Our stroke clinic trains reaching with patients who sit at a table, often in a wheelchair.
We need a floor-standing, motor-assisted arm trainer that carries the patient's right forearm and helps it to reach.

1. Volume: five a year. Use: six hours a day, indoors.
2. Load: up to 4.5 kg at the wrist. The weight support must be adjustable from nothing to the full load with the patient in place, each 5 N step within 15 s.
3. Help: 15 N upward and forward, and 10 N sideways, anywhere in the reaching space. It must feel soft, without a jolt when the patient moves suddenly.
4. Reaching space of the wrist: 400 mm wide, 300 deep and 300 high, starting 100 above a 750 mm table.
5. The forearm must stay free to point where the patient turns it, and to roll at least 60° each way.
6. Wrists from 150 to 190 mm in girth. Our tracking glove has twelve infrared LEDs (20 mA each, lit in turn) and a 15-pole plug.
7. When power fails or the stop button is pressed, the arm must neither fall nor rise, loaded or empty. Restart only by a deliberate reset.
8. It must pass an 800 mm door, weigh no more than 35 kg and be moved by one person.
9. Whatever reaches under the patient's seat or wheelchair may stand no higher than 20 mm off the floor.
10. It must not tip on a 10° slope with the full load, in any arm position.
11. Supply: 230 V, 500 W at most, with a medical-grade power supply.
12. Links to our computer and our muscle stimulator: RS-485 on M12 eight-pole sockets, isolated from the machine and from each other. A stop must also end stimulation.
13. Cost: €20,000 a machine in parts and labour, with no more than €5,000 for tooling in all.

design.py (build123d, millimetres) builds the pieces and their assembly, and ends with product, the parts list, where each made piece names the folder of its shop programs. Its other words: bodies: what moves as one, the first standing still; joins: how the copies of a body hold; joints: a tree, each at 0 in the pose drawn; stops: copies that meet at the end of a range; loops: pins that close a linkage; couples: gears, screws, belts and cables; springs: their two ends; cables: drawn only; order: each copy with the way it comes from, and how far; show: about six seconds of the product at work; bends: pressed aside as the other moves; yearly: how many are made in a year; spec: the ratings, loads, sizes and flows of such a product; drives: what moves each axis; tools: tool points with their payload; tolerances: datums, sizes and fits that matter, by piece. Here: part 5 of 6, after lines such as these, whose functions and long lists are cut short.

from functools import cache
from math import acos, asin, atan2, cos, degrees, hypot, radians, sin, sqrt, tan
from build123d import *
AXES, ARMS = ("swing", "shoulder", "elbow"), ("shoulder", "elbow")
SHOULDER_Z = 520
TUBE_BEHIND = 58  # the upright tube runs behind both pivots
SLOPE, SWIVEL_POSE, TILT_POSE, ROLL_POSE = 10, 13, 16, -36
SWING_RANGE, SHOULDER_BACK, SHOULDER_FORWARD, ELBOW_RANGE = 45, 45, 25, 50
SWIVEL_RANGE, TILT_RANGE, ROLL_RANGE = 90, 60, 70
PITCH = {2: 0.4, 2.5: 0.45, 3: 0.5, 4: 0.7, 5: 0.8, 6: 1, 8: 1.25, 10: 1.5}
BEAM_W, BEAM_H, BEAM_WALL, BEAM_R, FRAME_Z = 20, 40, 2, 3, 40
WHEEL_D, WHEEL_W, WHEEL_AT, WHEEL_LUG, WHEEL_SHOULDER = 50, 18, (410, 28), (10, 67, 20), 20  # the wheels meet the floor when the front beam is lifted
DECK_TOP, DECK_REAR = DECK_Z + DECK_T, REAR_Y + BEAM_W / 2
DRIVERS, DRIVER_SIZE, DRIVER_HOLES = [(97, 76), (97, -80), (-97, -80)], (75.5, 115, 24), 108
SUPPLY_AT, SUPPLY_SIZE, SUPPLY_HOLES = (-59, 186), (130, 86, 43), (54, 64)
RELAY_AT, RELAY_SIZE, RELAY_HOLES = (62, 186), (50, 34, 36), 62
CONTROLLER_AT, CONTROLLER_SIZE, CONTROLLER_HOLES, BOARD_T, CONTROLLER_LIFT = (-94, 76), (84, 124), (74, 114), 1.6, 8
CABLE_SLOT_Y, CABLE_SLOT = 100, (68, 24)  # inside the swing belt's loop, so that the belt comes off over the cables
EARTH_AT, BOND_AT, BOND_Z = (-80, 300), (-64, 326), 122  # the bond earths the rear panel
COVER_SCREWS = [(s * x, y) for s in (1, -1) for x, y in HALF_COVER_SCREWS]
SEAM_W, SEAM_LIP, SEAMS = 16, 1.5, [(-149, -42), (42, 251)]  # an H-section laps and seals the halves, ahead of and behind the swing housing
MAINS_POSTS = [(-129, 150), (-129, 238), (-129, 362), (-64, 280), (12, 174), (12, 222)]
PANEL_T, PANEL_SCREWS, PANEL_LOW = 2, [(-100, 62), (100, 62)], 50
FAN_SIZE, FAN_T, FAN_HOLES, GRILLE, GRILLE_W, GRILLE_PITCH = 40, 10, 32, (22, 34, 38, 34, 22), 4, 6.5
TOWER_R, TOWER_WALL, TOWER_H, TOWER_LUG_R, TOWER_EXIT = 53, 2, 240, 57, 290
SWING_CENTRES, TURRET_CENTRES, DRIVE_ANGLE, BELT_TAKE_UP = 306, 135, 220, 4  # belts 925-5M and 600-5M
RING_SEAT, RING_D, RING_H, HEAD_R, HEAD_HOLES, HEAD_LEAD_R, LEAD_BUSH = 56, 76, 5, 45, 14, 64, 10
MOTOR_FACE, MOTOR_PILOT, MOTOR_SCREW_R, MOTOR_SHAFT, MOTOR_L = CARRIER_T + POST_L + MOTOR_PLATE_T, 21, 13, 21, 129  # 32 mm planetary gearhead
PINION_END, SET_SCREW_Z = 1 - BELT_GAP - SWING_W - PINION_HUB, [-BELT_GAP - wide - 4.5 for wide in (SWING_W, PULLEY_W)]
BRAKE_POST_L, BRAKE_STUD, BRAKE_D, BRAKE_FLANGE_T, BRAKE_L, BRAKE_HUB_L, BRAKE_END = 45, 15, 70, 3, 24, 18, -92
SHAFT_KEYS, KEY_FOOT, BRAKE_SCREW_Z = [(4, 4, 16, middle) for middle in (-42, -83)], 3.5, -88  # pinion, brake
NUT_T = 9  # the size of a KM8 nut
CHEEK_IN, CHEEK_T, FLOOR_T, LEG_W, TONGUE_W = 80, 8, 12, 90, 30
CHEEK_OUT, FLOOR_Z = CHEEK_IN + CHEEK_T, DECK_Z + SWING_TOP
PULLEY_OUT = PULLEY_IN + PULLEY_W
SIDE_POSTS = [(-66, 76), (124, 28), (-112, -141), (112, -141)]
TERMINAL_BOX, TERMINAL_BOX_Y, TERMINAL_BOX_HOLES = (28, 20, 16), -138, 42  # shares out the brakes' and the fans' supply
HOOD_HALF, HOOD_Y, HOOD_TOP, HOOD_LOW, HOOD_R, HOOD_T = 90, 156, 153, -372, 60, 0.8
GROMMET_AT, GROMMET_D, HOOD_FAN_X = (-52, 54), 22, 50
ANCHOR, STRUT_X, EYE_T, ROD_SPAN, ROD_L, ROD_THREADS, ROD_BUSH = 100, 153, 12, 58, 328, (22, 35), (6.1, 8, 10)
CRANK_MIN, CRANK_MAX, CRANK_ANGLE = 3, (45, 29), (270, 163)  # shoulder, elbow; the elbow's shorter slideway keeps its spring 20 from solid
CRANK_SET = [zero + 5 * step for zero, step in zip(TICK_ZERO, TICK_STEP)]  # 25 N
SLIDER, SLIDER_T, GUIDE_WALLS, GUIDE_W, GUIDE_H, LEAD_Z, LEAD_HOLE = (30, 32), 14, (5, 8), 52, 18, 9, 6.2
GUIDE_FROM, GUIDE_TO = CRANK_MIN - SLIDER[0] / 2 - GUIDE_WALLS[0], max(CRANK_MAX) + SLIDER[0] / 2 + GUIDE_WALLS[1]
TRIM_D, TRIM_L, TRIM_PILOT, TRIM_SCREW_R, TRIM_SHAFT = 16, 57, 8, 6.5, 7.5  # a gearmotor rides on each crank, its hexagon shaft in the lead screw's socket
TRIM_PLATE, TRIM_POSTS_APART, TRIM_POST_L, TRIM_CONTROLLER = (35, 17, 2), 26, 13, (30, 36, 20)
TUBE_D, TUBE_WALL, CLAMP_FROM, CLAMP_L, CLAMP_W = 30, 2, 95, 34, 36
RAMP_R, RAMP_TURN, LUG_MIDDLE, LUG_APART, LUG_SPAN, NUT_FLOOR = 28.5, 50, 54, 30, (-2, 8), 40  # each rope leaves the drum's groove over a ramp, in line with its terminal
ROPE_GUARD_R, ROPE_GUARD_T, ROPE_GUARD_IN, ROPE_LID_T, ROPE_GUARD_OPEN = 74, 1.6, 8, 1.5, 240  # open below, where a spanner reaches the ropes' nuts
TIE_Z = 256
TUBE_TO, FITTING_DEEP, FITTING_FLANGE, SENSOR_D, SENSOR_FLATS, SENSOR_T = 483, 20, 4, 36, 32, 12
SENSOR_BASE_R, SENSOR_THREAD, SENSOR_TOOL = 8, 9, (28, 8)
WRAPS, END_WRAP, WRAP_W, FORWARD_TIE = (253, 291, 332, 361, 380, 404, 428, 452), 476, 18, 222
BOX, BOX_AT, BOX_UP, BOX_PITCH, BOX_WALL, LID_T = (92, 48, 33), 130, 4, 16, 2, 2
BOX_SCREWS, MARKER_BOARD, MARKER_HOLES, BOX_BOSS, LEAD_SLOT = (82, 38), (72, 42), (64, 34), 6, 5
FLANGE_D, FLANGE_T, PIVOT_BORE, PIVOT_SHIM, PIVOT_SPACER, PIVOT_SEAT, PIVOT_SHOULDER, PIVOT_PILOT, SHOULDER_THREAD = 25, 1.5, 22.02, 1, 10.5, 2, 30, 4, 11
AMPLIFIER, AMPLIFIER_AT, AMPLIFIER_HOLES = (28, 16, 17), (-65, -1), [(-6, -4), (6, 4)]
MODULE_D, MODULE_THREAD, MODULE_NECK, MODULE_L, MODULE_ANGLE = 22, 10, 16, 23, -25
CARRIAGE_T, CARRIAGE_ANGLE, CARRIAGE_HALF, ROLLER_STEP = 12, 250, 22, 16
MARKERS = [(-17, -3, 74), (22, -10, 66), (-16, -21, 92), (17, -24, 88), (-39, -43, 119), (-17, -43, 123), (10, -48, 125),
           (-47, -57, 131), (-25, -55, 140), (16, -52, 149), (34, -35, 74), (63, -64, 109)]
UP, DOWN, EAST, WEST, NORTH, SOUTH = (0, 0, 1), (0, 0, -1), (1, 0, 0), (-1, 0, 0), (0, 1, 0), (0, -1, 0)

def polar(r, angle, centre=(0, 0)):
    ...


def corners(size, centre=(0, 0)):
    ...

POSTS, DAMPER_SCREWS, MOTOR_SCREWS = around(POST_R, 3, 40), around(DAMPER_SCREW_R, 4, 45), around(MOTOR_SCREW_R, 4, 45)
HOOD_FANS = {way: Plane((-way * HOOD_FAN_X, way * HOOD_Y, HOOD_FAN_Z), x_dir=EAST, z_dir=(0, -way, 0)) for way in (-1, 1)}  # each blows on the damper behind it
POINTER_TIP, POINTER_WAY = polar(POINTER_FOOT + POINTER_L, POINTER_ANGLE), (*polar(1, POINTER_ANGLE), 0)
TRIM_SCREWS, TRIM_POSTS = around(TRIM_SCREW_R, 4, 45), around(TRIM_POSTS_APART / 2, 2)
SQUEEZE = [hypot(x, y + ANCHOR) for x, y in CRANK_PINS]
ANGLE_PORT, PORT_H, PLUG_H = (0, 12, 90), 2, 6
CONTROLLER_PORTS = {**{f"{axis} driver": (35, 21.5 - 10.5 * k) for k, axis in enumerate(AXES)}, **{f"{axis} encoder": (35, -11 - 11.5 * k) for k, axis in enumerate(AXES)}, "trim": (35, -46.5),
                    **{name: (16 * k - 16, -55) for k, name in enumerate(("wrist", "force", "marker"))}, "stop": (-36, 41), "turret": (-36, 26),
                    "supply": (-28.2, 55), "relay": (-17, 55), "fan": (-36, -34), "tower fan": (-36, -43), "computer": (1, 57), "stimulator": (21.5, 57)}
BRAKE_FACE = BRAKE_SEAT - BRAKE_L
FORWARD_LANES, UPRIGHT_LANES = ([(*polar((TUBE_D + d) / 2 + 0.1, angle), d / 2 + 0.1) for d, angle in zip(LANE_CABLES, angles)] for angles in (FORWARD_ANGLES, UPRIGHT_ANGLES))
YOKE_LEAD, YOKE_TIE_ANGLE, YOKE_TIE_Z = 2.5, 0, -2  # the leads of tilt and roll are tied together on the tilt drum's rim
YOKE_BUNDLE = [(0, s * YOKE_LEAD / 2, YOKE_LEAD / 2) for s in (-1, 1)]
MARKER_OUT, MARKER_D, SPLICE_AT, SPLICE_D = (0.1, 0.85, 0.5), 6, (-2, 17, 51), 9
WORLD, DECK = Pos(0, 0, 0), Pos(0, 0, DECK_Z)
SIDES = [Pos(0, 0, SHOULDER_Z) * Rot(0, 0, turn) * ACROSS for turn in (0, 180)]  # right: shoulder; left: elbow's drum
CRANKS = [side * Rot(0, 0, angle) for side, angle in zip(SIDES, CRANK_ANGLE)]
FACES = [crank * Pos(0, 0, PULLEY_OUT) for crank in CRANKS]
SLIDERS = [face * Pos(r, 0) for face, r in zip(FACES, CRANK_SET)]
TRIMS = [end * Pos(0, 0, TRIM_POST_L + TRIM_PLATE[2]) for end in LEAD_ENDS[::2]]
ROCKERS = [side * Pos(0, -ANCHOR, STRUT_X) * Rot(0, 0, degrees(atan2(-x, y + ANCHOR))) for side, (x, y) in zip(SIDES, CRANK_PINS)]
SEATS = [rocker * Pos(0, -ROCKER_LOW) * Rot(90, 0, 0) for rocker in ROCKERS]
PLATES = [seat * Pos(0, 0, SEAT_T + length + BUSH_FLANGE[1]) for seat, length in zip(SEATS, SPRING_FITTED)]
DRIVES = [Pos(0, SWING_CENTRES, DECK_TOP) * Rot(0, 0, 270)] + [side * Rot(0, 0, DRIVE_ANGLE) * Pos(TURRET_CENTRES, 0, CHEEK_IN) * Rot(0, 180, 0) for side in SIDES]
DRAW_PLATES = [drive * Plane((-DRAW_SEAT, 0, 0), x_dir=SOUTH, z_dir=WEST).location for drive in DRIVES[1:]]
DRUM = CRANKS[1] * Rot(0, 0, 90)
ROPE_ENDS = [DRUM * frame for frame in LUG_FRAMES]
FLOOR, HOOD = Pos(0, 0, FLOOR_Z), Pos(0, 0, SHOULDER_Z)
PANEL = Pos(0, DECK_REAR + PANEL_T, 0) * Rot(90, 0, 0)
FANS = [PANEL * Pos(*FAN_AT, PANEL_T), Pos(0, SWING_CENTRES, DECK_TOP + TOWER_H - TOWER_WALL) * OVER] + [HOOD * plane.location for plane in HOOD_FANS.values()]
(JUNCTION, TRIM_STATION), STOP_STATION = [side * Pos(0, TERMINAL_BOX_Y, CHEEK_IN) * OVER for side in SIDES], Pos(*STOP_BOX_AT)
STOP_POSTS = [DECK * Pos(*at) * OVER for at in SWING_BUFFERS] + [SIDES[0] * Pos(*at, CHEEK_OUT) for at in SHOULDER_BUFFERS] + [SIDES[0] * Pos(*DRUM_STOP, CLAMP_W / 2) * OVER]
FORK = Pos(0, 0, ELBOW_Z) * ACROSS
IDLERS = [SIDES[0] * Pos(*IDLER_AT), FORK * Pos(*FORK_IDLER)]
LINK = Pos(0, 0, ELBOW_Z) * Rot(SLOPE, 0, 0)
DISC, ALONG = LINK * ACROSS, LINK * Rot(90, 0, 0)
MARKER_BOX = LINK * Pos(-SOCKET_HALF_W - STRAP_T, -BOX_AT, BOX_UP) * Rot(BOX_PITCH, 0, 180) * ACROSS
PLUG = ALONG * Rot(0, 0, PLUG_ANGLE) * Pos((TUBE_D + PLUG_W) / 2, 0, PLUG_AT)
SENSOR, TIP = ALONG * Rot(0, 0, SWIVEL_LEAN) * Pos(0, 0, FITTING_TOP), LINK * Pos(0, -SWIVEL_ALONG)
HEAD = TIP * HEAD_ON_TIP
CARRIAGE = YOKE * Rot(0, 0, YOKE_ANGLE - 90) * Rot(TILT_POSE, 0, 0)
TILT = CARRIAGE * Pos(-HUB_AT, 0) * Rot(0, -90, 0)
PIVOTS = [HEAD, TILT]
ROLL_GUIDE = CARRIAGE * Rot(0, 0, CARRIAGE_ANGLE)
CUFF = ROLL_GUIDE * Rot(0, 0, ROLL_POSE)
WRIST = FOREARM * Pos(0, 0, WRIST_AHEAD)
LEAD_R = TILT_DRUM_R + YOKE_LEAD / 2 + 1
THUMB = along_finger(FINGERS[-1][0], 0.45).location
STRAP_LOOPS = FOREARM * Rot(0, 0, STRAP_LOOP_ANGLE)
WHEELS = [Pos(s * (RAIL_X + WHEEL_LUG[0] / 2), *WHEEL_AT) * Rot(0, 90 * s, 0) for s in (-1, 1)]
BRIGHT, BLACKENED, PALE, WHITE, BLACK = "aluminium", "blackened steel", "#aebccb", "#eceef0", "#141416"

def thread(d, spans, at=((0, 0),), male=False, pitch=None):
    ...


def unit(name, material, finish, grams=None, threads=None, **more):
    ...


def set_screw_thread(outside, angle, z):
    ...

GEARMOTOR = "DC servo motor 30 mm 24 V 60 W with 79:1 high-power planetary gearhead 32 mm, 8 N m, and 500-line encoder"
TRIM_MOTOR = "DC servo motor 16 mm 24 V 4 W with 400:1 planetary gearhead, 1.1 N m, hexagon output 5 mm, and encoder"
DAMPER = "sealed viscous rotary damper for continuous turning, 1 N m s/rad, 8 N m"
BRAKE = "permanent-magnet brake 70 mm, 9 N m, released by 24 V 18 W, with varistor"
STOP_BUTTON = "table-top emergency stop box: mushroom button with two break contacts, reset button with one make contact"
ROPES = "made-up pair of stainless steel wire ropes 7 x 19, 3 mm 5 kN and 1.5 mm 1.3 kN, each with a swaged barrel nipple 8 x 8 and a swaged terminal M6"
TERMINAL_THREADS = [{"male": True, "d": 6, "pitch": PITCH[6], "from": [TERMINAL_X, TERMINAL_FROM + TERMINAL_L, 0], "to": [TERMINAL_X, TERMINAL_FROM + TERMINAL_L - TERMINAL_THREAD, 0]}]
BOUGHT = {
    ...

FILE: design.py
    "Brake post": unit(f"hexagon spacer M5 x {BRAKE_POST_L}, male and female, stud {BRAKE_STUD}", "steel", "zinc steel", None,
                       thread(5, (0, -BRAKE_STUD), male=True) + thread(5, (BRAKE_POST_L, BRAKE_POST_L - 12))),
    "Lead bush": unit("rubber cable bush 7 x 10", "rubber", "black rubber"),
    "Magnet": {"bought": "MAGNET 6x2.5"},  # magnetised across its diameter
    "Shaft key": unit("parallel key DIN 6885 A 4 x 4 x 16", "steel", "steel"),
    "Swing key": unit("parallel key DIN 6885 A 6 x 6 x 18", "steel", "steel"),
    "Hub key": unit("parallel key DIN 6885 A 8 x 7 x 18", "steel", "steel"),
    "Locknut": unit("self-locking shaft nut M40 x 1.5", "steel", "steel", None, thread(40, (0, NUT_T), pitch=1.5)),
    **{name: unit(f"shoulder screw ISO 7379 8 x {span}, M6, A4-80", "stainless steel", "steel", None, thread(6, (-span, -span - SHOULDER_THREAD), male=True))
       for name, span in (("Gimbal pivot", PIVOT_SHOULDER), ("Wheel axle", WHEEL_SHOULDER))},
    "Levelling foot": unit("levelling foot M10, polyamide pad 45 mm", "steel", BLACK + " plastic", 45, thread(10, (21, FRAME_Z + 34), male=True)),
    "Glide": unit("polyamide glide 25 x 3 with a ribbed stem for a 6 mm hole", "polyamide", BLACK + " plastic"),
    "Transport wheel": unit("polyamide wheel 50 x 18, plain bore 8, 40 kg", "polyamide", BLACK + " plastic"),
    "Guide bush": unit("flanged polymer plain bush 28 x 32 x 10", "acetal", "#e8e2c8 plastic"),
    "Cuff insert": {"bought": "INSERT M3x4"},
    "Gearmotor": unit(GEARMOTOR, "steel", BLACK + " paint", 458, thread(3, (0, 6), MOTOR_SCREWS)),
    "Gearmotor shaft": unit(GEARMOTOR, "steel", "steel", 12),
    "Trim motor": unit(TRIM_MOTOR, "steel", BLACK + " paint", 60, thread(2, (0, 5), TRIM_SCREWS)),
    "Trim motor shaft": unit(TRIM_MOTOR, "steel", "steel", 3),
    "Trim controller": unit("two-channel DC positioning controller 24 V, 2 x 0.5 A, RS-485, encoder counts kept without power", "plastic", BLACK + " plastic", 25),
    "Brake magnet": unit(BRAKE, "steel", "zinc steel", 410),
    "Brake armature": unit(BRAKE, "steel", "steel", 140, set_screw_thread(12, 90, BRAKE_SCREW_Z)),
    "Damper case": unit(DAMPER, "aluminium", BRIGHT, 240, thread(4, (0, 9), DAMPER_SCREWS)),
    "Damper rotor": unit(DAMPER, "steel", "steel", 25),
    "Coupling": unit("backlash-free jaw coupling 25 x 30 with clamp hubs, bores 8 and 10, 9 N m", "aluminium", BRIGHT, 32),
    "Pinion": unit("flanged timing pulley HTD 5M-9, 20 teeth, bore 12", "aluminium", BRIGHT, None, set_screw_thread(11, 0, SET_SCREW_Z[0])),
    "Turret pinion": unit("flanged timing pulley HTD 5M-25, 20 teeth, bore 12 with keyway", "aluminium", BRIGHT, None, set_screw_thread(11, 90, SET_SCREW_Z[1])),
    "Swing belt": unit("timing belt HTD 925-5M-9", "rubber", "black rubber", 30),
    "Turret belt": unit("high-torque timing belt HTD 600-5M-25, aramid-filled teeth, working pull 700 N", "rubber", "black rubber", 55),
    "Rope": unit(ROPES, "stainless steel wire rope", "steel", 38, flexible=True),
    "Rope nipple": unit(ROPES, "stainless steel", "steel"),
    **{name: unit(ROPES, "stainless steel", "steel", None, TERMINAL_THREADS) for name in ("Rope terminal", "Return terminal")},
    "Encoder ring": unit("magnetic ring 56 x 76 x 5 for an absolute encoder", "steel", BLACK + " plastic", 40),
    "Encoder read head": unit("absolute encoder read head, 17 bit, RS-485 bus, 5 V", "plastic", BLACK + " plastic", 6),
    "Elbow encoder ring": unit("magnetic ring 36 x 43 x 5 for an absolute encoder", "steel", BLACK + " plastic", 12),
    "Elbow read head": unit("flat absolute encoder read head, 16 bit, RS-485 bus, 5 V", "plastic", BLACK + " plastic", 3),
    "Servo driver": unit("DC servo driver 24 V, 5 A, 15 A peak", "aluminium", "#3b3f45 paint", 200),
    "Power relay": unit("safety power relay, coil 24 V, three make contacts 30 A", "plastic", BLACK + " plastic", 75),
    "Power supply": unit("medical power supply 230 V to 24 V 500 W", "aluminium", BRIGHT, 620, thread(3, (0, 6), corners(SUPPLY_HOLES))),
    "Mains inlet": unit("mains inlet IEC 60320 C14 with two-pole switch and two fuses T4A", "plastic", BLACK + " plastic", 40),
    "Fan": unit("fan 40 x 40 x 10, 24 V 1.5 W", "plastic", BLACK + " plastic", 16),
    "Data socket": unit("insulated panel socket M12, 8 poles, 4 kV to the panel", "polyamide", BLACK + " plastic", 6, thread(12, (0, -14), male=True, pitch=1)),
    "Socket nut": unit("panel nut M12 x 1", "polyamide", BLACK + " plastic", None, thread(12, (0, 3), pitch=1)),
    "Earth terminal": unit("ring terminal M4 with toothed washer", "copper", "tin"),
    "Stop box": unit(STOP_BUTTON, "plastic", "#e8c51c plastic", 140),
    "Stop button": unit(STOP_BUTTON, "plastic", "#c8201c plastic", 25),
    "Reset button": unit(STOP_BUTTON, "plastic", "#2a56b0 plastic", 15),
    "Cable gland": unit("cable gland M12 x 1.5 with strain relief, for 3 to 6.5 mm", "polyamide", BLACK + " plastic", 4, thread(12, (0, -8), male=True, pitch=1.5)),
    "Gland nut": unit("gland nut M12 x 1.5", "polyamide", BLACK + " plastic", None, thread(12, (0, 3), pitch=1.5)),
    "Terminal box": unit("terminal box with five plug-in outlets, 24 V 3 A", "plastic", "#6d7378 plastic", 15),
    **{name: unit("self-adhesive strip brush 25 mm, nylon bristles", "nylon", BLACK + " plastic", flexible=True) for name in ("Top brush", "Hood brush")},
    "Grommet": unit("cable grommet 22 x 16 for a 4 mm wall", "rubber", "black rubber"),
    **{f"{end} seam strip": unit(f"H-section joining strip 16 x 5 for 2 mm panels, {b - a} long", "rubber EPDM", "#8d9196 rubber") for end, (a, b) in zip(("Front", "Rear"), SEAMS)},
    "Slot grommet": unit("oval cable grommet 68 x 24 for a 6 mm wall", "rubber", "black rubber"),

    "Force sensor": unit("three-axis strain-gauge force sensor 36 x 12, 200 N, 10 N m", "aluminium", BRIGHT, 35, thread(3, (SENSOR_T, SENSOR_T - 6), corners(SENSOR_TOOL))),
    "Force amplifier": unit("potted three-channel bridge amplifier, RS-485 bus, 5 V", "plastic", "#1d356e plastic", 12, thread(3, (0, 6), AMPLIFIER_HOLES)),
    "Swivel module": unit("contactless magnetic angle sensor 22 mm with an M10 nose, 14 bit, SPI, 3.3 V", "plastic", "#7a2a22 plastic", 14, thread(MODULE_THREAD, (0, MODULE_NECK), male=True)),
    "Module nut": unit("brass hexagon nut M10", "brass", "brass", None, thread(MODULE_THREAD, (0, 8))),
    "Module plug": unit("latching plug, 6 poles", "polyamide", WHITE + " plastic"),
    "Inline plug": unit("inline connector pair, 15 poles", "plastic", "#6d7378 plastic", 16),
    "Roller": unit("V-groove track roller 4 x 13 x 6 with ball bearing", "steel", "steel", 4),
    "Roll scale": unit("164 degree segment of an axial magnetic code ring 116 x 128 x 1, radial poles, with an absolute track", "plastic", "#2a2420 plastic"),
    "Roll read head": unit("absolute read head for a partial arc, 14 bit, RS-485 bus, 5 V", "plastic", BLACK + " plastic", 4),
    **{name: unit("hook-and-loop cable band 18 mm", "webbing", BLACK + " fabric", flexible=True) for name in ("Cable wrap", "End wrap")},
    "Upright cable tie": unit("cable tie 4.6 x 200", "nylon", BLACK + " plastic", flexible=True),
    "Forward cable tie": unit("cable tie 4.6 x 200", "nylon", BLACK + " plastic", flexible=True),
    "Yoke cable tie": unit("cable tie 2.5 x 100", "nylon", BLACK + " plastic", flexible=True),
    "Box strap": unit("webbing strap 25 mm with buckle", "webbing", BLACK + " fabric", flexible=True),
    "Buckle": unit("webbing strap 25 mm with buckle", "steel", "nickel"),
    **{f"{strap} strap{piece}": unit(f"hook-and-loop strap 25 x {length} with a steel loop", *look, **more) for strap, length in (("Wrist", 350), ("Forearm", 420))
       for piece, look, more in (("", ("webbing", BLACK + " fabric"), {"flexible": True}), (" loop", ("steel", "nickel"), {}))},
    "Glove": unit("stretch glove, right hand", "fabric", "#0c0c0e fabric", 25),
    "Marker": unit("active infrared marker LED 6 mm, 20 mA, 0.03 W", "plastic", "#f6dfe6 plastic"),
    "Splice": unit("potted splice terminal, 13 poles", "plastic", BLACK + " plastic"),
    "Thumb tape": unit("cloth tape 17 mm", "fabric", "#b9b4b6 fabric"),
    "Tape flag": unit("black cloth tape 25 mm", "fabric", "#221c26 fabric"),
}


def numbered(name, *numbers):
    return [f"{name}-{n}" for n in numbers]


def share(k, **counts):
    """The copies that belong to the k-th of several like groups, each of which has so many of a piece."""
    return [f"{name.replace('_', ' ')}-{k * count + n + 1}" for name, count in counts.items() for n in range(count)]


def every(**counts):
    return share(0, **counts)


def point(frame, x=0, y=0, z=0):
    return [round(v, 3) for v in (frame * Pos(x, y, z)).position]


def way(frame, direction=UP):
    return [round(v, 6) for v in (frame * Pos(*direction)).position - frame.position]


def hinge(name, on_body, moves, frame, axis=UP, **more):
    return {"name": name, "type": "hinge", "on": on_body, "moves": moves, "at": point(frame), "axis": way(frame, axis), **more}


CRANK_BODIES = ("upright", "rope drum")


CRANK_GUIDES, SIDE_COVERS = every(Crank_guide=1, Elbow_crank_guide=1), every(Right_side_cover=1, Left_side_cover=1)
SHAFTS, PINIONS = ["Pinion shaft-1"] + every(Brake_shaft=2), ["Pinion-1"] + every(Turret_pinion=2)


def fixed_drive(k):
    return share(k, Damper_carrier=1, Pinion_bearing_outer=2, Drive_post=3, Motor_plate=1, Post_screw=3, Gearmotor=1, Motor_screw=4, Carrier_washer=3) + share(k - 1, Brake_post=3, Brake_magnet=1, Brake_screw=3)


def turning_drive(k):
    return ([SHAFTS[k], PINIONS[k]] + share(k, Pinion_bearing_inner=2, Pinion_spacer=1, Pinion_shim=1, Damper_case=1, Damper_rotor=1, Damper_screw=4, Coupling=1, Gearmotor_shaft=1)
            + (share(k - 1, Shaft_key=2, Brake_armature=1) + numbered("Set screw", 2 * k, 2 * k + 1) if k else ["Set screw-1"]))


def crank(k):
    return share(k, Shoulder_bearing_inner=2, Spindle_spacer=1, Shoulder_spindle=1, Hub_key=1, Joint_pulley=1, Pulley_dowel=1, Pulley_screw=4,
                 Guide_screw=4, Thrust_bearing_seat=2, Trim_post=2, Trim_motor_plate=1, Trim_plate_screw=2, Trim_motor=1, Trim_motor_screw=4) + [f"Encoder ring-{k + 2}", CRANK_GUIDES[k]]


def eye(k):
    return share(k, Eye_bearing_inner=1, Eye_washer=1, Eye_bearing_screw=1)


def pivot_hub(k):
    return share(k, Gimbal_bearing_outer=2, Angle_board_post=2)


BODIES = {
    "base": ["Base plate-1"],
    "turret": every(Swing_bearing_inner=2, Swing_spindle=1, Swing_key=1, Swing_pulley=1, Locknut=1, Encoder_ring=1, Turret_plate=1, Turret_screw=6, Cheek=2, Cheek_dowel=4, Cross_bar=2,
                    Cheek_screw=8, Anchor_bar=1, Shoulder_housing=2, Housing_screw=8, Shoulder_bearing_outer=4, Turret_belt=2, Top_plate=1, Top_plate_screw=4, Front_hood=1, Rear_hood=1,
                    Hood_screw=8, Hood_top_screw=4, Top_brush=2, Hood_brush=2, Grommet=1, Terminal_box=1, Terminal_box_screw=2, Side_post=8, Right_side_cover=1, Left_side_cover=1, Crest=2, Window_pane=2, Side_cover_screw=8,
                    Draw_plate=2, Draw_plate_screw=4, Draw_screw=2, Trim_controller=1, Trim_controller_screw=2)
    + share(1, Fan=2, Fan_screw=8, Fan_nut=8, Stop_post=2, Buffer=2, Stop_post_screw=2) + numbered("Encoder read head", 2, 3) + numbered("Read head screw", 3, 4, 5, 6) + numbered("Lead bush", 2, 3) + fixed_drive(1) + fixed_drive(2) + eye(2) + eye(3),
    "upright": crank(0) + every(Link_hub=1, Tube_clamp=2, Clamp_dowel=6, Clamp_screw=3, Upright_tube=1, Upright_pin=2, Idler_bearing_inner=2, Idler_post=1, Idler_spacer=2, Idler_screw=1,
                                Idler_bolt=1, Idler_nut=1, Rope=1, Rope_guard=1, Rope_guard_screw=2, Rope_guard_lid=1, Guard_lid_screw=3, Drum_stub=1, Stub_screw=1, Drum_bearing_inner=1,
                                Upright_cable_tie=1, Fork_plate=2, Fork_bolt=3, Fork_nut=3, Elbow_axle=1, Axle_spacer=1, Axle_shim=2, Elbow_bearing_inner=2, Drum_stop_screw=1,
                                Right_elbow_shell=1, Left_elbow_shell=1, Shell_screw=2, Pivot_cap=2, Pivot_screw=2, Elbow_read_head=1, Elbow_head_screw=2) + share(4, Stop_post=1, Buffer=1),
    "forward link": pivot_hub(0) + every(
        Elbow_pulley=1, Elbow_bearing_outer=2, Elbow_encoder_ring=1, Rope_nipple=2, Link_plate=2, Link_dowel=4, Link_bolt=2, Link_nut=2, Right_disc_cover=1, Left_disc_cover=1, Disc_screw=4,
        Tube_socket=1, Forward_tube=1, End_fitting=1, Tube_pin=1, Fitting_pin=1, Cable_wrap=len(WRAPS), End_wrap=1, Forward_cable_tie=1, Marker_box=1, Marker_board=1, Marker_board_screw=4, Box_lid=1, Lid_screw=4,
        Box_strap=1, Buckle=1, Inline_plug=1, Force_sensor=1, Sensor_screw=3, Gimbal_head=1, Head_screw=4, Module_plate=1, Module_screw=2, Swivel_module=1, Module_nut=1, Module_plug=1,
        Board_tray=1, Tray_screw=2, Force_amplifier=1, Amplifier_screw=2, Calibration_eye=1, Eye_screw=2, Wrist_board_post=3, Wrist_board=1, Wrist_board_screw=3),
    "yoke": every(Yoke=1, Gimbal_bearing_inner=4, Pivot_shim=2, Pivot_spacer=2, Pivot_washer=2, Gimbal_pivot=2, Magnet=2, Gimbal_stop_pin=2),
    "carriage": pivot_hub(1) + every(Tilt_drum=1, Angle_board=1, Angle_board_screw=2, Yoke_cable_tie=1, Carriage=1, Carriage_screw=2, Roller_shim=6, Roller=6, Roller_screw=3, Roller_bolt=3, Roller_nut=3,
                                     Roll_read_head=1, Roll_head_screw=2),
    "cuff": every(Roll_ring=1, Roll_scale=1, Roll_stop_pin=2, Cuff_shell=1, Cuff_insert=2, Cuff_screw=2, Cuff_liner=1, Wrist_strap=1, Forearm_strap=1, Wrist_strap_loop=1, Forearm_strap_loop=1,
                  Glove=1, Marker=len(MARKERS), Splice=1, Thumb_tape=1, Tape_flag=1),
    "rope drum": crank(1) + every(Rope_drum=1, End_washer=1, Hub_screw=1, Drum_bearing_outer=1, Rope_terminal=1, Return_terminal=1, Terminal_nut=2, Terminal_locknut=2),
    **{f"{axis} pinion": turning_drive(k) for k, axis in enumerate(AXES)},
    **{f"{end} idler": share(k, Idler=1, Idler_bearing_outer=1) for k, end in enumerate(("lower", "upper"))},
    **{f"{side} transport wheel": share(k, Transport_wheel=1) for k, side in enumerate(("left", "right"))},
    **{f"{arm} crank block": share(k, Crank_block=1, Pointer=1) + eye(k) for k, arm in enumerate(ARMS)},
    **{f"{arm} lead screw": share(k, Lead_screw=1, Thrust_bearing_runner=2, Lead_screw_nut=1, Trim_motor_shaft=1) for k, arm in enumerate(ARMS)},
    **{f"{arm} rocker": share(k, Rocker=1, Rod_bush=2, Spring_seat=1, Seat_screw=1, Spring_guide=1) + [f"Eye bearing outer-{k + 3}", f"{arm.title()} spring-1"] for k, arm in enumerate(ARMS)},
    **{f"{arm} strut": share(k, Crosshead=1, Eye_bearing_outer=1, Tie_rod=2, Spring_plate=1, Guide_bush=1, Rod_nut=4) for k, arm in enumerate(ARMS)},
}

JOINTS = [
    hinge("swing", "base", "turret", HOOD, range=[-SWING_RANGE, SWING_RANGE]),
    hinge("shoulder", "turret", "upright", SIDES[0], range=[-SHOULDER_BACK, SHOULDER_FORWARD]),
    hinge("elbow", "upright", "forward link", FORK, range=[-ELBOW_RANGE - SLOPE, ELBOW_RANGE - SLOPE]),
    # the user's forearm turns the three axes of the gimbal
    hinge("swivel", "forward link", "yoke", HEAD, range=[-SWIVEL_RANGE - SWIVEL_POSE, SWIVEL_RANGE - SWIVEL_POSE], holds_by="hand"),
    hinge("tilt", "yoke", "carriage", TILT, DOWN, range=[-TILT_RANGE - TILT_POSE, TILT_RANGE - TILT_POSE], holds_by="hand"),
    hinge("roll", "carriage", "cuff", CUFF, range=[-ROLL_RANGE - ROLL_POSE, ROLL_RANGE - ROLL_POSE], holds_by="hand"),
    # the drum runs in the turret's left cheek and on the link's stub, on the shoulder's axis; its angle is counted from the upright
    hinge("rope drum", "upright", "rope drum", SIDES[0]),
    *[hinge(f"{axis} pinion", "turret" if k else "base", f"{axis} pinion", DRIVES[k]) for k, axis in enumerate(AXES)],
    *[hinge(f"{end} idler", "upright", f"{end} idler", frame) for end, frame in zip(("lower", "upper"), IDLERS)],
    *[hinge(f"{side} transport wheel", "base", f"{side} transport wheel", frame) for side, frame in zip(("left", "right"), WHEELS)],
]
for k, arm in enumerate(ARMS):
    JOINTS += [
        hinge(f"{arm} support", CRANK_BODIES[k], f"{arm} lead screw", FACES[k] * Pos(GUIDE_FROM, 0, LEAD_Z), WEST, range=[360 * (r - CRANK_SET[k]) / PITCH[6] for r in (CRANK_MIN, CRANK_MAX[k])]),
        {"name": f"{arm} crank", "type": "slide", "on": CRANK_BODIES[k], "moves": f"{arm} crank block", "at": point(SLIDERS[k], z=LEAD_Z), "axis": way(FACES[k], EAST),
         "range": [CRANK_MIN - CRANK_SET[k], CRANK_MAX[k] - CRANK_SET[k]]},
        hinge(f"{arm} rocker", "turret", f"{arm} rocker", ROCKERS[k]),
        {"name": f"{arm} strut", "type": "slide", "on": f"{arm} rocker", "moves": f"{arm} strut", "at": point(PLATES[k]), "axis": way(ROCKERS[k], NORTH),
         "range": [ANCHOR + s * CRANK_MAX[k] - SQUEEZE[k] for s in (-1, 1)]},
    ]

COUPLES = [
    {"follows": "rope drum", "drive": "elbow", "between": ["Rope drum-1", "Elbow pulley-1"], "belt": "Rope-1"},
    {"follows": "swing pinion", "drive": "swing", "between": ["Pinion-1", "Swing pulley-1"], "belt": "Swing belt-1"},
    {"follows": "shoulder pinion", "drive": "shoulder", "between": [PINIONS[1], "Joint pulley-1"], "belt": "Turret belt-1"},
    # this pinion follows the drum's angle to the turret, so it turns with the shoulder too
    {"follows": "elbow pinion", "drive": "rope drum", "between": [PINIONS[2], "Joint pulley-2"], "belt": "Turret belt-2"},
    *[{"follows": f"{arm} crank", "drive": f"{arm} support", "ratio": PITCH[6] / 360, "between": share(k, Crank_block=1, Lead_screw=1)} for k, arm in enumerate(ARMS)],
]


def joined(how, *pairs):
    """Joins of each copy in the first list to its partner, or to the one copy, in the second."""
    return [[a, others[k * len(others) // len(copies)], how] for copies, others in pairs for k, a in enumerate(copies)]


# Every screw in a moving link, a hub or a stop post gets medium thread lock. The bearings that aren't pressed slide on, and are clamped along their axis.
JOINS = [
    *joined("weld", (every(Rail=2), every(Front_beam=1)), (every(Rail=2), every(Rear_beam=1)), (every(Foot_block=2), every(Front_beam=1, Rear_beam=1)),
            (every(Toe_post=2), every(Front_beam=1, Rear_beam=1)), (every(Toe=2), every(Toe_post=2)), (every(Wheel_lug=2), every(Rear_beam=1))),
    # the cuff's inserts are melted in, and the buffer sleeves are stretched over their posts
    *joined("press", (every(Swing_bearing_outer=2), every(Swing_housing=1)), (["Swing bearing inner-2"], every(Swing_spindle=1)), (every(Pinion_bearing_outer=6), every(Damper_carrier=3)),
            (numbered("Pinion bearing inner", 2, 4, 6), SHAFTS), (every(Shoulder_bearing_outer=4), every(Shoulder_housing=2)), (every(Drum_bearing_outer=1), every(Rope_drum=1)),
            (every(Eye_bearing_outer=4), every(Crosshead=2, Rocker=2)), (every(Idler_bearing_outer=2), every(Idler=2)), (every(Elbow_bearing_outer=2), every(Elbow_pulley=1)),
            (every(Guide_bush=2), every(Spring_plate=2)), (every(Cheek_dowel=4), every(Turret_plate=1)),
            (every(Pulley_dowel=2), every(Shoulder_spindle=2)), (every(Link_dowel=4), every(Elbow_pulley=1, Tube_socket=1)), (every(Tube_pin=1, Fitting_pin=1), every(Tube_socket=1, End_fitting=1)),
            (every(Gimbal_stop_pin=2), every(Yoke=1)), (every(Roll_stop_pin=2), every(Roll_ring=1)), (every(Cuff_insert=2), every(Cuff_shell=1)),
            (every(Glide=4), every(Toe=2)), (every(Buffer=5), every(Stop_post=5)), (every(Clamp_dowel=6), numbered("Tube clamp", 1, 2, 2)),
            (every(Lead_bush=3), every(Base_plate=1, Cheek=2)), (every(Rod_bush=4), every(Rocker=2)), (every(Pointer=2), every(Crank_block=2)), (every(Upright_pin=2), every(Tube_clamp=2))),
    *joined("clamp", (every(Tube_clamp=2), every(Upright_tube=1)), (every(Coupling=3), every(Damper_rotor=3)), (every(Coupling=3), every(Gearmotor_shaft=3))),
    *joined("glue", (every(Encoder_ring=3), every(Swing_pulley=1, Shoulder_spindle=2)), (every(Elbow_encoder_ring=1), every(Elbow_pulley=1)), (every(Magnet=2), every(Gimbal_pivot=2)),
            (every(Front_seam_strip=1, Rear_seam_strip=1), every(Right_base_cover=1)), (every(Window_pane=2), SIDE_COVERS), (every(Top_brush=2, Hood_brush=2), every(Top_plate=1, Rear_hood=1)),
            (every(Crest=2), SIDE_COVERS), (every(Tube_socket=1, End_fitting=1), every(Forward_tube=1)), (every(Spring_guide=2), every(Spring_seat=2)),
            (every(Cuff_liner=1, Forearm_strap=1), every(Cuff_shell=1)), (every(Roll_scale=1), every(Roll_ring=1)),
            (every(Marker_box=1), every(Box_strap=1)), (every(Marker=len(MARKERS), Splice=1, Thumb_tape=1), every(Glove=1)),
            (every(Gimbal_bearing_outer=4), every(Gimbal_head=1, Tilt_drum=1)), (every(Tape_flag=1), every(Thumb_tape=1))),
    *joined("snap", (every(Mains_inlet=1), every(Rear_panel=1)), (every(Grommet=1), every(Top_plate=1)), (every(Slot_grommet=1), every(Base_plate=1)),
            (every(Module_plug=1), every(Swivel_module=1))),
    *joined("tie", (every(Cable_wrap=len(WRAPS), End_wrap=1, Forward_cable_tie=1), every(Forward_tube=1)), (every(Upright_cable_tie=1), every(Upright_tube=1)), (every(Box_strap=1), every(Right_disc_cover=1)),
            (every(Wrist_strap=1), every(Cuff_shell=1)), (every(Inline_plug=1), every(Forward_cable_tie=1))),
]


def put(copies, frame=WORLD, direction=UP, travel=40):
    return {"put": [copies] if isinstance(copies, str) else copies, "from": way(frame, direction), "travel": travel}


def in_turn(copy, *moves):
    """Several straight moves (frame, direction, travel), from its place outward."""
    return {"put": [copy], "path": [[travel * v for v in way(frame, direction)] for frame, direction, travel in moves]}


def start(*copies):
    return {"put": list(copies)}


def group(name, *steps):
    return {"group": name, "steps": list(steps)}


def laid(copies, how="wound"):
    return {"put": copies, "in_place": how}


def rings(name, n):
    return [f"{name} bearing inner-{n}", f"{name} bearing outer-{n}"]


def drive_steps(k, frame):
    """One drive, built on the bench and set into its slots."""
    def mine(**counts):
        return share(k, **counts)

    keys, set_screw = ([put(share(k - 1, Shaft_key=2), frame, EAST, 50)], put(f"Set screw-{2 * k}", frame, NORTH, 45)) if k else ([], put("Set screw-1", frame, EAST, 45))
    return [
        group(f"damper {k}", start(SHAFTS[k]), put(mine(Damper_case=1, Damper_rotor=1), frame), put(mine(Damper_screw=4), frame, DOWN, 120), put(rings("Pinion", 2 * k + 2), frame, DOWN, 110),
              put(mine(Pinion_spacer=1), frame, DOWN, 100)),
        group(f"motor {k}", start(*mine(Motor_plate=1)), put(mine(Gearmotor=1, Gearmotor_shaft=1), frame), put(mine(Motor_screw=4), frame, DOWN)),
        group(f"drive {k}", start(*mine(Damper_carrier=1)), put(rings("Pinion", 2 * k + 1), frame, DOWN), put(f"@damper {k}", frame, UP, 110), put(mine(Pinion_shim=1), frame, DOWN, 90), *keys,
              put(PINIONS[k], frame, DOWN, 90), set_screw, put(mine(Coupling=1), frame), put(mine(Drive_post=3), frame, UP, 70), put(f"@motor {k}", frame),
              put(mine(Post_screw=3), frame, UP, 160)),
        put(f"@drive {k}", frame, UP, 120),
    ]


def belt_steps(k):
    """One post, finger-tight, keeps the drive in its slots. The belt goes on slack and is drawn tight; only then do all three posts clamp the drive."""
    drive, plate, washers, posts = DRIVES[k + 1], DRAW_PLATES[k], share(k + 1, Carrier_washer=3), share(k, Brake_post=3)
    return [put(washers[0], drive, DOWN, 100), put(posts[0], drive, DOWN, 110), laid(share(k, Turret_belt=1)), put(share(k, Draw_plate=1), plate), put(share(k, Draw_plate_screw=2), plate),
            put(share(k, Draw_screw=1), plate), put(washers[1:], drive, DOWN, 100), put(posts[1:], drive, DOWN, 110)]


def fan_steps(k):
    travel = TOWER_H + 10 if k == 1 else 100
    return [put(f"Fan-{k + 1}", FANS[k], UP, travel), put(share(k, Fan_screw=4), FANS[k], DOWN), put(share(k, Fan_nut=4), FANS[k], UP, travel)]


def stop_steps(*numbers):
    return [step for n in numbers for post in [STOP_POSTS[n - 1]] for step in (put(f"Stop post-{n}", post), put(f"Buffer-{n}", post), put(f"Stop post screw-{n}", post, DOWN, 110))]


def cheek_steps(k, side, hub):
    def mine(**counts):
        return share(k, **counts)

    return group(
        f"cheek {k}", start(*mine(Cheek=1)), put(mine(Shoulder_housing=1) + [f"Lead bush-{k + 2}"], side, DOWN), put(mine(Housing_screw=4), side, DOWN, 60), put(rings("Shoulder", 2 * k + 1), side, DOWN),
        put(mine(Spindle_spacer=1), side, UP, 50), put(rings("Shoulder", 2 * k + 2), side), put(f"Encoder read head-{k + 2}", side), put(share(k + 1, Read_head_screw=2), side),
        *([put("Trim controller-1", side, DOWN), put(every(Trim_controller_screw=2), side, DOWN)] if k else
          [*stop_steps(3, 4), put("Terminal box-1", side, DOWN), put(every(Terminal_box_screw=2), side, DOWN),
           group("link hub", start("Link hub-1"), put("Stop post-5", side, DOWN), put("Drum stop screw-1", side), put("Buffer-5", side, DOWN))]),
        group(f"spindle {k}", start(*mine(Shoulder_spindle=1)), put(f"Encoder ring-{k + 2}", side, DOWN, 90), put(mine(Pulley_dowel=1), side), put(mine(Joint_pulley=1), side), put(mine(Pulley_screw=4), side)),
        put(f"@spindle {k}", side, UP, 100), put(mine(Hub_key=1), CRANKS[k], NORTH, 200), put(hub, side, DOWN),
        *([put("End washer-1", side, DOWN), put("Hub screw-1", side, DOWN, 50), put(rings("Drum", 1), side, DOWN)] if k else [put("Drum stub-1", side, DOWN), put("Stub screw-1", side, DOWN, 50)]),
        *drive_steps(k + 1, DRIVES[k + 1]), *belt_steps(k),
        put(mine(Brake_magnet=1, Brake_armature=1), side, UP, 50), put(mine(Brake_screw=3), side, UP, 60), put(f"Set screw-{2 * k + 3}", DRIVES[k + 1], NORTH, 45),
        group(f"trim motor {k}", start(*mine(Trim_motor_plate=1)), put(mine(Trim_motor=1, Trim_motor_shaft=1), TRIMS[k]), put(mine(Trim_motor_screw=4), TRIMS[k], DOWN)),
        group(f"lead screw {k}", start(*mine(Lead_screw=1)), put(share(2 * k, Thrust_bearing_seat=1, Thrust_bearing_runner=1), FACES[k], EAST, 115)),
        group(f"crank {k}", start(CRANK_GUIDES[k]), put(mine(Crank_block=1), side, DOWN), put(mine(Pointer=1), FACES[k], POINTER_WAY, 50), put(f"@lead screw {k}", FACES[k], WEST, 115),
              put(share(2 * k + 1, Thrust_bearing_seat=1, Thrust_bearing_runner=1), FACES[k], EAST), put(mine(Lead_screw_nut=1), FACES[k], EAST),
              put(mine(Trim_post=2), TRIMS[k]), put(f"@trim motor {k}", TRIMS[k]), put(mine(Trim_plate_screw=2), TRIMS[k], UP, 70)),
        put(f"@crank {k}", side), put(mine(Guide_screw=4), side))


def strut_steps(k, side, seat):
    def mine(**counts):
        return share(k, **counts)

    # a press squeezes the spring, and a bar through the guide holds it until the strut hangs on its pins
    nuts = mine(Rod_nut=4)
    return [
        group(f"plate {k}", start(*mine(Spring_plate=1)), put(mine(Guide_bush=1), seat, DOWN)),
        group(f"crosshead {k}", start(*mine(Crosshead=1)), put(rings("Eye", k + 1), side), put(mine(Tie_rod=2), seat)),
        group(f"strut {k}", start(*mine(Rocker=1)), put(rings("Eye", k + 3), side), put(mine(Rod_bush=2, Spring_seat=1), seat), put(mine(Seat_screw=1), seat), put(mine(Spring_guide=1), seat),
              put(f"@crosshead {k}", seat, DOWN, ROD_L), put(nuts[:2], seat, UP, 60), put(f"{ARMS[k].title()} spring-1", seat, UP, 260), put(f"@plate {k}", seat, UP, 110), put(nuts[2:], seat, UP, 60)),
        put(f"@strut {k}", side, UP, 60), put(numbered("Eye washer", k + 1, k + 3), side), put(numbered("Eye bearing screw", k + 1, k + 3), side),
    ]


def pivot_steps(k, frame):
    return [put(rings("Gimbal", 2 * k + 1), frame), put(f"Pivot spacer-{k + 1}", frame, DOWN), put(rings("Gimbal", 2 * k + 2), frame, DOWN), put(f"Pivot shim-{k + 1}", frame),
            put(f"Pivot washer-{k + 1}", frame, DOWN)]


def axle_steps(k, frame):
    return [put(share(k, **{name: count}), frame) for name, count in (("Gimbal_pivot", 1), ("Magnet", 1), ("Angle_board_post", 2))]


RIGHT, LEFT = SIDES
ORDER = [
    start("Base plate-1"),
    put(every(Swing_housing=1, Lead_bush=1, Slot_grommet=1)), put(every(Swing_housing_screw=4), WORLD, DOWN), put(rings("Swing", 1), WORLD, DOWN),
    group("swing spindle", start("Swing spindle-1"), put(rings("Swing", 2), WORLD, DOWN, 140)),
    put("@swing spindle", travel=140), put("Swing key-1", WORLD, EAST, 130), *stop_steps(1, 2), put(every(Encoder_read_head=1), WORLD, DOWN, 50), put(every(Read_head_screw=2), WORLD, DOWN, 50),
    group("swing pulley", start("Swing pulley-1"), put("Encoder ring-1")),
    put("@swing pulley", WORLD, DOWN), put("Locknut-1", WORLD, DOWN),
    *drive_steps(0, DRIVES[0]), put(every(Carrier_washer=3), WORLD, DOWN, 90), put(every(Carrier_screw=3), WORLD, DOWN, 100),
    group("drive cover", start("Drive cover-1"), *fan_steps(1)), put("@drive cover", travel=250), put(every(Drive_cover_screw=3), WORLD, DOWN, 55),
    put(every(Servo_driver=3, Power_relay=1, Power_supply=1, Controller_post=4, Earth_terminal=2)), put(every(Supply_screw=4), WORLD, DOWN, 55), laid(["Swing belt-1"]),
    put(every(Driver_screw=8, Earth_screw=2)), put("Controller board-1"), put(every(Controller_screw=4)), put(every(Cover_post=len(COVER_SCREWS), Mains_cover_post=len(MAINS_POSTS))),
    group("foot", start("Rear beam-1"), put(every(Rail=2), WORLD, SOUTH), put("Front beam-1", WORLD, SOUTH), put(every(Foot_block=2), WORLD, WEST), put(every(Toe_post=2), WORLD, EAST),
          put(every(Wheel_lug=2), WORLD, DOWN), put(every(Toe=2), WORLD, DOWN), put(every(Glide=4), WORLD, DOWN),
          *[step for n in (1, 2) for step in (group(f"leg {n}", start(f"Levelling foot-{n}"), put(f"Foot nut-{n}", travel=45)), put(f"@leg {n}", WORLD, DOWN))]),
    put("@foot", WORLD, DOWN, 60), put(every(Rail_bolt=6), travel=70), put(every(Rail_sleeve=6), WORLD, DOWN, 60), put(every(Rail_nut=6), WORLD, DOWN), put("Belt guard-1", WORLD, DOWN, 90), put(every(Guard_screw=4), WORLD, DOWN, 90),
    group("rear panel", start("Rear panel-1"), put(every(Mains_inlet=1, Data_socket=2, Cable_gland=1, Bond_screw=1), PANEL, DOWN), put(every(Socket_nut=2, Gland_nut=1), PANEL), *fan_steps(0),
          put("Earth terminal-3", PANEL), put("Bond nut-1", PANEL)),
    put("@rear panel", WORLD, NORTH), put(every(Panel_screw=2), WORLD, NORTH), put("Mains cover-1"), put(every(Mains_cover_screw=len(MAINS_POSTS))),
    group("right base cover", start("Right base cover-1"), put(every(Front_seam_strip=1, Rear_seam_strip=1), WORLD, WEST)),
    put("@right base cover", WORLD, EAST, 170), put("Left base cover-1", WORLD, WEST, 160), put(every(Base_cover_screw=len(COVER_SCREWS))),
    *[step for n, frame in enumerate(WHEELS, 1) for step in (group(f"wheel {n}", start(f"Wheel axle-{n}"), put(f"Transport wheel-{n}", frame, DOWN)), put(f"@wheel {n}", frame))],
    put(every(Stop_box=1, Stop_button=1, Reset_button=1), travel=100),

    group("turret plate", start("Turret plate-1"), *[put(share(k, Cheek_dowel=2), side) for k, side in enumerate(SIDES)]), put("@turret plate"), put(every(Turret_screw=6)),
    # each cheek slides onto its two dowels and is screwed at once, and so is each cross bar
    cheek_steps(0, RIGHT, "@link hub"), put("@cheek 0", RIGHT, UP, 60), put(numbered("Cheek screw", 3, 4), RIGHT),
    *[step for n in (1, 2) for step in (put(f"Cross bar-{n}", LEFT, UP, 70), put(f"Cheek screw-{n}", RIGHT))], put("Anchor bar-1", LEFT, UP, 80),
    put("Rope guard-1", LEFT, UP, 60), put(every(Rope_guard_screw=2, Idler_post=1), LEFT), group("lower idler", start("Idler-1"), put(rings("Idler", 1), RIGHT)), put("@lower idler", LEFT), put("Idler screw-1", LEFT),
    # the clamps lie side by side on a flat table while the holes for their pins are reamed
    group("upright", start("Upright tube-1"), put("Tube clamp-1", WORLD, DOWN), put("Tube clamp-2"), put(every(Upright_pin=2, Clamp_dowel=4), RIGHT), put(share(2, Clamp_dowel=2), LEFT)),
    put("@upright", LEFT, UP, 60), put(every(Clamp_screw=3), LEFT, UP, 60),
    cheek_steps(1, LEFT, "Rope drum-1"), put("@cheek 1", LEFT, UP, 260), put(share(1, Cheek_screw=4), LEFT),

    group("forward tube", start("Tube socket-1"), put("Forward tube-1", ALONG, UP, 70), put("End fitting-1", ALONG), put(every(Tube_pin=1, Fitting_pin=1), ALONG, EAST, 45)),
    group("disc", start("Elbow pulley-1"), put(rings("Elbow", 1), DISC), put("Axle spacer-1", DISC, DOWN), put(rings("Elbow", 2), DISC, DOWN), put("Link plate-1", DISC),
          put("@forward tube", DISC, DOWN), put("Link plate-2", DISC, DOWN), put(every(Link_dowel=4, Link_bolt=2), DISC), put(every(Link_nut=2), DISC, DOWN),
          put("Left disc cover-1", DISC, DOWN), put(numbered("Disc screw", 3, 4), DISC, DOWN), put("Elbow encoder ring-1", DISC, DOWN)),
    group("left fork", start("Fork plate-2"), put("Elbow read head-1", FORK), put(every(Elbow_head_screw=2), FORK), put("Elbow axle-1", FORK), put("Axle shim-2", FORK, UP, 50)),
    put("@left fork", FORK, DOWN, 60), put("@disc", FORK, UP, 60), put("Idler spacer-2", FORK, UP, 50),
    group("upper idler", start("Idler-2"), put(rings("Idler", 2), FORK)), put("@upper idler", FORK),
    # each rope is let down the tube terminal first, on its own side of the pins; its nipple goes sideways into the open pulley, its terminal into the drum's lug
    laid(every(Rope=1, Rope_nipple=2, Rope_terminal=1, Return_terminal=1), "threaded"),
    put("Right disc cover-1", FORK), put(numbered("Disc screw", 1, 2), FORK), put("Axle shim-1", FORK), put("Idler spacer-1", FORK), put("Fork plate-1", FORK),
    put(every(Fork_bolt=3, Idler_bolt=1), FORK, UP, 65), put(every(Fork_nut=3, Idler_nut=1), FORK, DOWN),
    # the nuts set the link's slope to the crank, and 140 N in the return rope
    *[in_turn(f"{name}-{n}", (frame, NORTH, travel), (DRUM, (*polar(1, LUG_MIDDLE), 0), 22), (RIGHT, (*polar(1, 275), 0), 130), (WORLD, SOUTH, 200))
      for n, frame in enumerate(ROPE_ENDS, 1) for name, travel in (("Terminal nut", 15.2), ("Terminal locknut", 10))],
    in_turn("Rope guard lid-1", (RIGHT, DOWN, 17), (RIGHT, (*polar(1, ROPE_GUARD_OPEN - 180), 0), 200)), put(every(Guard_lid_screw=3), LEFT, UP, 20),
    group("top plate", start("Top plate-1"), put("Grommet-1")), put("@top plate", WORLD, SOUTH, 200), put(every(Top_plate_screw=4)),
    # the top plate ties the cheeks against the springs: the struts go on after it, and come off before it
    *[step for k in (0, 1) for step in strut_steps(k, SIDES[k], SEATS[k])],
    *[in_turn(f"Top brush-{n}", (WORLD, side, TUBE_D / 2), (WORLD, NORTH, 170)) for n, side in ((1, EAST), (2, WEST))],
    put("Right elbow shell-1", FORK), put("Left elbow shell-1", FORK, DOWN), put(every(Pivot_cap=1, Shell_screw=1), FORK), put(share(1, Pivot_cap=1, Shell_screw=1), FORK, DOWN),
    put("Pivot screw-1", FORK), put("Pivot screw-2", FORK, DOWN),
    group("marker box", start("Marker box-1"), put("Marker board-1", MARKER_BOX), put(every(Marker_board_screw=4), MARKER_BOX), put("Box lid-1", MARKER_BOX), put(every(Lid_screw=4), MARKER_BOX)),
    laid(["Box strap-1"]), put("Buckle-1", LINK), put("@marker box", MARKER_BOX),

    put("Force sensor-1", ALONG), put(every(Sensor_screw=3), ALONG),
    group("head", start("Gimbal head-1"), *pivot_steps(0, HEAD)), put("@head", ALONG), put(every(Head_screw=4), ALONG, UP, 70),
    group("tray", start("Board tray-1"), put("Force amplifier-1", TIP), put(every(Amplifier_screw=2), TIP, DOWN, 50), put("Calibration eye-1", TIP, WEST),
          put(every(Eye_screw=2, Wrist_board_post=3), TIP, WEST), put("Wrist board-1", TIP, WEST), put(every(Wrist_board_screw=3), TIP, WEST)),
    put("@tray", ALONG), put(every(Tray_screw=2), ALONG),
    group("cuff", start("Cuff shell-1"), put(every(Cuff_insert=2), CUFF), put("Roll ring-1", CUFF, UP, 60), put(every(Cuff_screw=2, Roll_scale=1), CUFF, UP, 60), put("Roll stop pin-1", CUFF, UP, 60),
          put("Roll stop pin-2", CUFF, UP, 60), put("Cuff liner-1", CUFF, UP, 130)),
    group("carriage", start("Carriage-1"), put("Roll read head-1", CARRIAGE), put(every(Roll_head_screw=2), CARRIAGE), put(every(Roller_shim=6), CARRIAGE, DOWN),
          put(numbered("Roller", 4, 5, 6), CARRIAGE, DOWN), put(every(Roller_screw=3), CARRIAGE, DOWN), put("@cuff", ROLL_GUIDE, WEST, 60),
          *[in_turn(f"Roller-{n + 2}", (ROLL_GUIDE * Rot(0, 0, n * ROLLER_STEP), WEST, 1.25), (CUFF, DOWN, 100)) for n in (-1, 0, 1)],
          put(every(Roller_bolt=3), CARRIAGE, DOWN, 100), put(every(Roller_nut=3), CARRIAGE, UP, 50)),
    group("tilt drum", start("Tilt drum-1"), *pivot_steps(1, TILT)),
    group("yoke", start("Yoke-1"), *[put(f"Gimbal stop pin-{n}", pivot) for n, pivot in enumerate(PIVOTS, 1)], put("@tilt drum", TILT), *axle_steps(1, TILT),
          put("Angle board-1", TILT), put(every(Angle_board_screw=2), TILT)),
    put("@yoke", HEAD, DOWN), *axle_steps(0, HEAD), put("@carriage", CARRIAGE, SOUTH, 60), put(every(Carriage_screw=2), CARRIAGE, SOUTH, 60),
    group("module", start("Swivel module-1"), put("Module nut-1", HEAD, DOWN)),
    put("Module plate-1", HEAD), put(every(Module_screw=2), HEAD), put("@module", HEAD), put("Module plug-1", HEAD),
    group("glove", start("Glove-1"), put(every(Marker=len(MARKERS), Splice=1), WRIST, MARKER_OUT, 20), laid(["Thumb tape-1"]), put("Tape flag-1", WRIST * THUMB, WEST)),
    put("@glove", WRIST), laid(every(Wrist_strap=1, Forearm_strap=1), "threaded"), put(every(Wrist_strap_loop=1, Forearm_strap_loop=1), STRAP_LOOPS, EAST, 20),
    put("Inline plug-1", PLUG, EAST), laid(every(Cable_wrap=len(WRAPS), End_wrap=1, Upright_cable_tie=1, Forward_cable_tie=1, Yoke_cable_tie=1)),
    group("front hood", start("Front hood-1"), *fan_steps(2)), group("rear hood", start("Rear hood-1"), *fan_steps(3), put(every(Hood_brush=2), WORLD, (0, *polar(1, 225)), 100)),
    put("@rear hood", WORLD, NORTH, 90), put("@front hood", WORLD, SOUTH, 100), put(every(Hood_screw=4), WORLD, NORTH), put(share(1, Hood_screw=4), WORLD, SOUTH),
    put(every(Hood_top_screw=4)),
    *[step for k, side in enumerate(SIDES) for step in (put(share(k, Side_post=4), side), group(f"side cover {k}", start(SIDE_COVERS[k]), put(share(k, Crest=1, Window_pane=1), side, DOWN, 100)),
                                                        put(f"@side cover {k}", side, UP, 100), put(share(k, Side_cover_screw=4), side))],
]


def cable(d, finish, *course):
    """A cable round the corners of its course, each eased to a bend; a body's name holds the corners that follow it."""
    spots = []
    for item in course:
        if isinstance(item, str):
            body = item
        else:
            spots.append((body, Vector(*item)))
    legs = [b - a for (_, a), (_, b) in zip(spots, spots[1:])]
    room = [leg.length if k in (0, len(legs) - 1) else leg.length / 2 for k, leg in enumerate(legs)]
    through = [(*spots[0], legs[0])]
    for k, (body, corner) in enumerate(spots[1:-1]):
        ease = min(room[k], room[k + 1], 8 * d)
        through += [(body, corner - legs[k].normalized() * ease, legs[k]), (body, corner + legs[k + 1].normalized() * ease, legs[k + 1])]
    through.append((*spots[-1], legs[-1]))
    kept = [now for before, now in zip([None] + through, through) if not before or (now[1] - before[1]).length > 0.5]
    return {"d": d, "finish": finish, "through": [[body, [round(v, 2) for v in at], [round(v, 4) for v in heading.normalized()]] for body, at, heading in kept]}


def within(frame, *points):
    return [point(frame, *at) for at in points]


def from_controller(port, z):
    x, y = (a + b for a, b in zip(CONTROLLER_AT, CONTROLLER_PORTS[port]))
    return "base", (x, y, DECK_TOP + CONTROLLER_LIFT + BOARD_T + PLUG_H), (x, y, z)


def from_port(face, port, out):
    """A lead's start in a board's side socket, and its first corner."""
    x, y, angle = port
    return within(face, (x, y, BOARD_T + PORT_H), (*polar(out, angle, (x, y)), BOARD_T + PORT_H))


def up_the_spindle(lane, z):
    """Down through the base plate's slot, along under the pulley and up the hollow spindle, where the cables twist."""
    x, bore_at = 7 * lane - 24.5, polar(9.5, (200, 155, 110, 245, 65, 290, 20, 335)[lane])
    return (x, CABLE_SLOT_Y - 40, z), (x, CABLE_SLOT_Y, z), (x, CABLE_SLOT_Y, 24), (*bore_at, 24), (*bore_at, 66), "turret", (*bore_at, FLOOR_Z + 60)


def up_the_upright(lane):
    """Through the top plate's grommet, forward and back in a loop that pays out as the upright leans, and up beside the tube."""
    x, y = polar(3.6, 120 * lane + 90, GROMMET_AT)
    side, back, _ = UPRIGHT_LANES[lane]
    top, loop = SHOULDER_Z + HOOD_TOP, SHOULDER_Z + HOOD_TOP + 26 + 5 * lane
    return ((x + 4, y - 12, SHOULDER_Z - 110), (x, y, SHOULDER_Z), (x, y, top - 10), (x, y, loop), (x - 10, -34, loop - 8), "upright", (side - 9, -34, loop),
            (side - 4, 16, loop + 14), (side, TUBE_BEHIND + back, SHOULDER_Z + TIE_Z - 32), (side, TUBE_BEHIND + back, SHOULDER_Z + TIE_Z + 60))


def along_forward(lane, *places):
    return within(ALONG, *[(*FORWARD_LANES[lane][:2], s) for s in places])

def turret_motor(k):
    side, sign = SIDES[k], 1 - 2 * k
    x, y = polar(TURRET_CENTRES, DRIVE_ANGLE)
    end = CHEEK_IN - MOTOR_FACE - MOTOR_OUTLET
    return cable(6, DARK, "base", *[(sign * u, v, 107) for u, v in ((DRIVER_SIDE, -100), (34, -100), (50, -20), (48, 24))], *up_the_spindle(7 - 7 * k, 107),
                 *within(side, (x + 20, -190, -30), (x + 10, -180, end), (x + 4, y - 14.5, end)))


def turret_encoder(k):
    return cable(3, DARK, *from_controller(f"{ARMS[k]} encoder", 115.5 - 3.5 * k), *up_the_spindle(5 - k, 115.5 - 3.5 * k),
                 *within(SIDES[k], (-40, -90, 64), (-52, 20, 64), (-18, HEAD_LEAD_R, 62), (0, HEAD_LEAD_R, 72), (0, HEAD_LEAD_R, CHEEK_OUT + 5), (0, HEAD_R + 6.5, CHEEK_OUT + 5)))


def brake_lead(k):
    """From the terminal box through the cheek's window, under the belt, to the brake's magnet."""
    side, magnet = SIDES[k], CHEEK_IN - BRAKE_FACE - 11
    first = within(SIDES[0], *([(0, TERMINAL_BOX_Y, CHEEK_IN - TERMINAL_BOX[2]), (0, TERMINAL_BOX_Y, 30)] if k else [(-TERMINAL_BOX[0] / 2, TERMINAL_BOX_Y + 4, CHEEK_IN - 12)]))
    return cable(3, DARK, "turret", *first, *within(side, (-46, -132, 30 if k else CHEEK_IN - 12), (-46, -132, 100), (-66, -124, 110), (-66, -124, magnet),
                                                    (*polar(BRAKE_D / 2, -45, polar(TURRET_CENTRES, DRIVE_ANGLE)), magnet)))


def trim_lead(k):
    """From the trim controller through the cheek's window to a side post, where it is tied, and on to the motor's end."""
    # from the post on it is a retractile cord, which stays taut between pulley and strut; it is drawn as a loop
    side, (x, y), z = SIDES[k], SIDE_POSTS[k], PULLEY_OUT + LEAD_Z
    first = within(TRIM_STATION, (TRIM_CONTROLLER[0] / 2, 6 - 12 * k, 14), (40, 6 - 12 * k, 14))
    inside = [(64, -110, 66), (78, -40, 66), (106, 14, 66), (106, 14, 100)] if k else [(-46, -138, 40), (-46, -60, 58), (-86, 50, 62), (-86, 50, 100)]
    loop = [(110, 70, z), (82, 60, z), (100, 14, z), (128, -22, z)] if k else [(-84, 120, z), (-44, 146, z)]
    return cable(3, DARK, "turret", *first, *within(side, *inside, (x - 5.5, y, 112), (x - 5.5, y, z), *loop), CRANK_BODIES[k], *within(TRIMS[k], (0, 0, TRIM_L + 22), (0, 0, TRIM_L)))


def up_the_drum(lane):
    """Round the front of the tilt drum, through the tie; the loops beyond it pay out as the drum tilts and swivels."""
    z, r = YOKE_TIE_Z + YOKE_BUNDLE[lane][1], LEAD_R / cos(radians(15))
    return *within(TILT, *[(*polar(r, YOKE_TIE_ANGLE + turn), z) for turn in (-15, 15)]), "yoke", *within(TILT, (*polar(r + 3, YOKE_TIE_ANGLE + 42), z))


def hood_fan_lead(way):
    x, y, z = point(HOOD * HOOD_FANS[way].location, z=FAN_T / 2)
    box, low = CHEEK_IN - 11, SHOULDER_Z + TERMINAL_BOX_Y - 5
    return cable(2.5, DARK, "turret", (box, way * TERMINAL_BOX[0] / 2, low), (box, way * 50, low), (x, y - way * 30, low - 10), (x, y, low), (x, y, z - FAN_SIZE / 2))


def on_glove(at, lift):
    return point(WRIST * Pos(*at) * Pos(Vector(MARKER_OUT).normalized() * lift))


def glove_course(a, b, side):
    first, last = (Vector(at) for at in (SPLICE_AT if a is None else MARKERS[a], MARKERS[b]))
    aside, middle = Vector(side, 0, 0), (first + last) / 2 + Vector(3 * (-1) ** b, 0, 0)
    return on_glove(first + 1.8 * aside, 5 if a is None else 3), on_glove(middle + 0.3 * aside, 3 + 0.3 * (first - last).length), on_glove(last + 1.8 * aside, 3)


def glove_wire(a, b, side):
    """One of the two cores from the splice (none) or a marker to the next marker; they part at the terminals."""
    # each marker has a core of its own and shares the return; the cores that run side by side are drawn as one
    return cable(0.8, "#e3d5c6 plastic", "cuff", *glove_course(a, b, side))


def wire_sleeve(a, b):
    """White heat-shrink tube over the middle of such a pair."""
    first, middle, last = (Vector(*at) for at in glove_course(a, b, 0))
    return cable(2.4, WHITE + " plastic", "cuff", middle + (first - middle).normalized() * 7, middle, middle + (last - middle).normalized() * 7)


DARK, PALE_CABLE = "black rubber", "#a3a69c rubber"
INLET_END, SUPPLY_REAR, DRIVER_SIDE = DECK_REAR + PANEL_T - 30, SUPPLY_AT[1] + SUPPLY_SIZE[1] / 2, DRIVERS[0][0] - DRIVER_SIZE[0] / 2
DRIVER_END, RELAY_FRONT, EARTH_TAIL = DRIVER_SIZE[1] / 2 - 9, RELAY_AT[1] - RELAY_SIZE[1] / 2, (EARTH_AT[0] - 14, EARTH_AT[1], DECK_TOP + 1.4)
TOWER, TOWER_FAN_Z, MOTOR_OUTLET = Pos(0, SWING_CENTRES, DECK_TOP) * Rot(0, 0, TOWER_EXIT), TOWER_H - TOWER_WALL - FAN_T / 2, MOTOR_L - 9
STOP_COIL = [(*polar(120 - 2 * k, 200 - 45 * k, (400, 200)), 2.5 + 0.3 * k) for k in range(17)]  # the spare length that takes the stop box to the table
MARKER_FACE = MARKER_BOX * Pos(0, 0, BOX_WALL + BOX_BOSS)
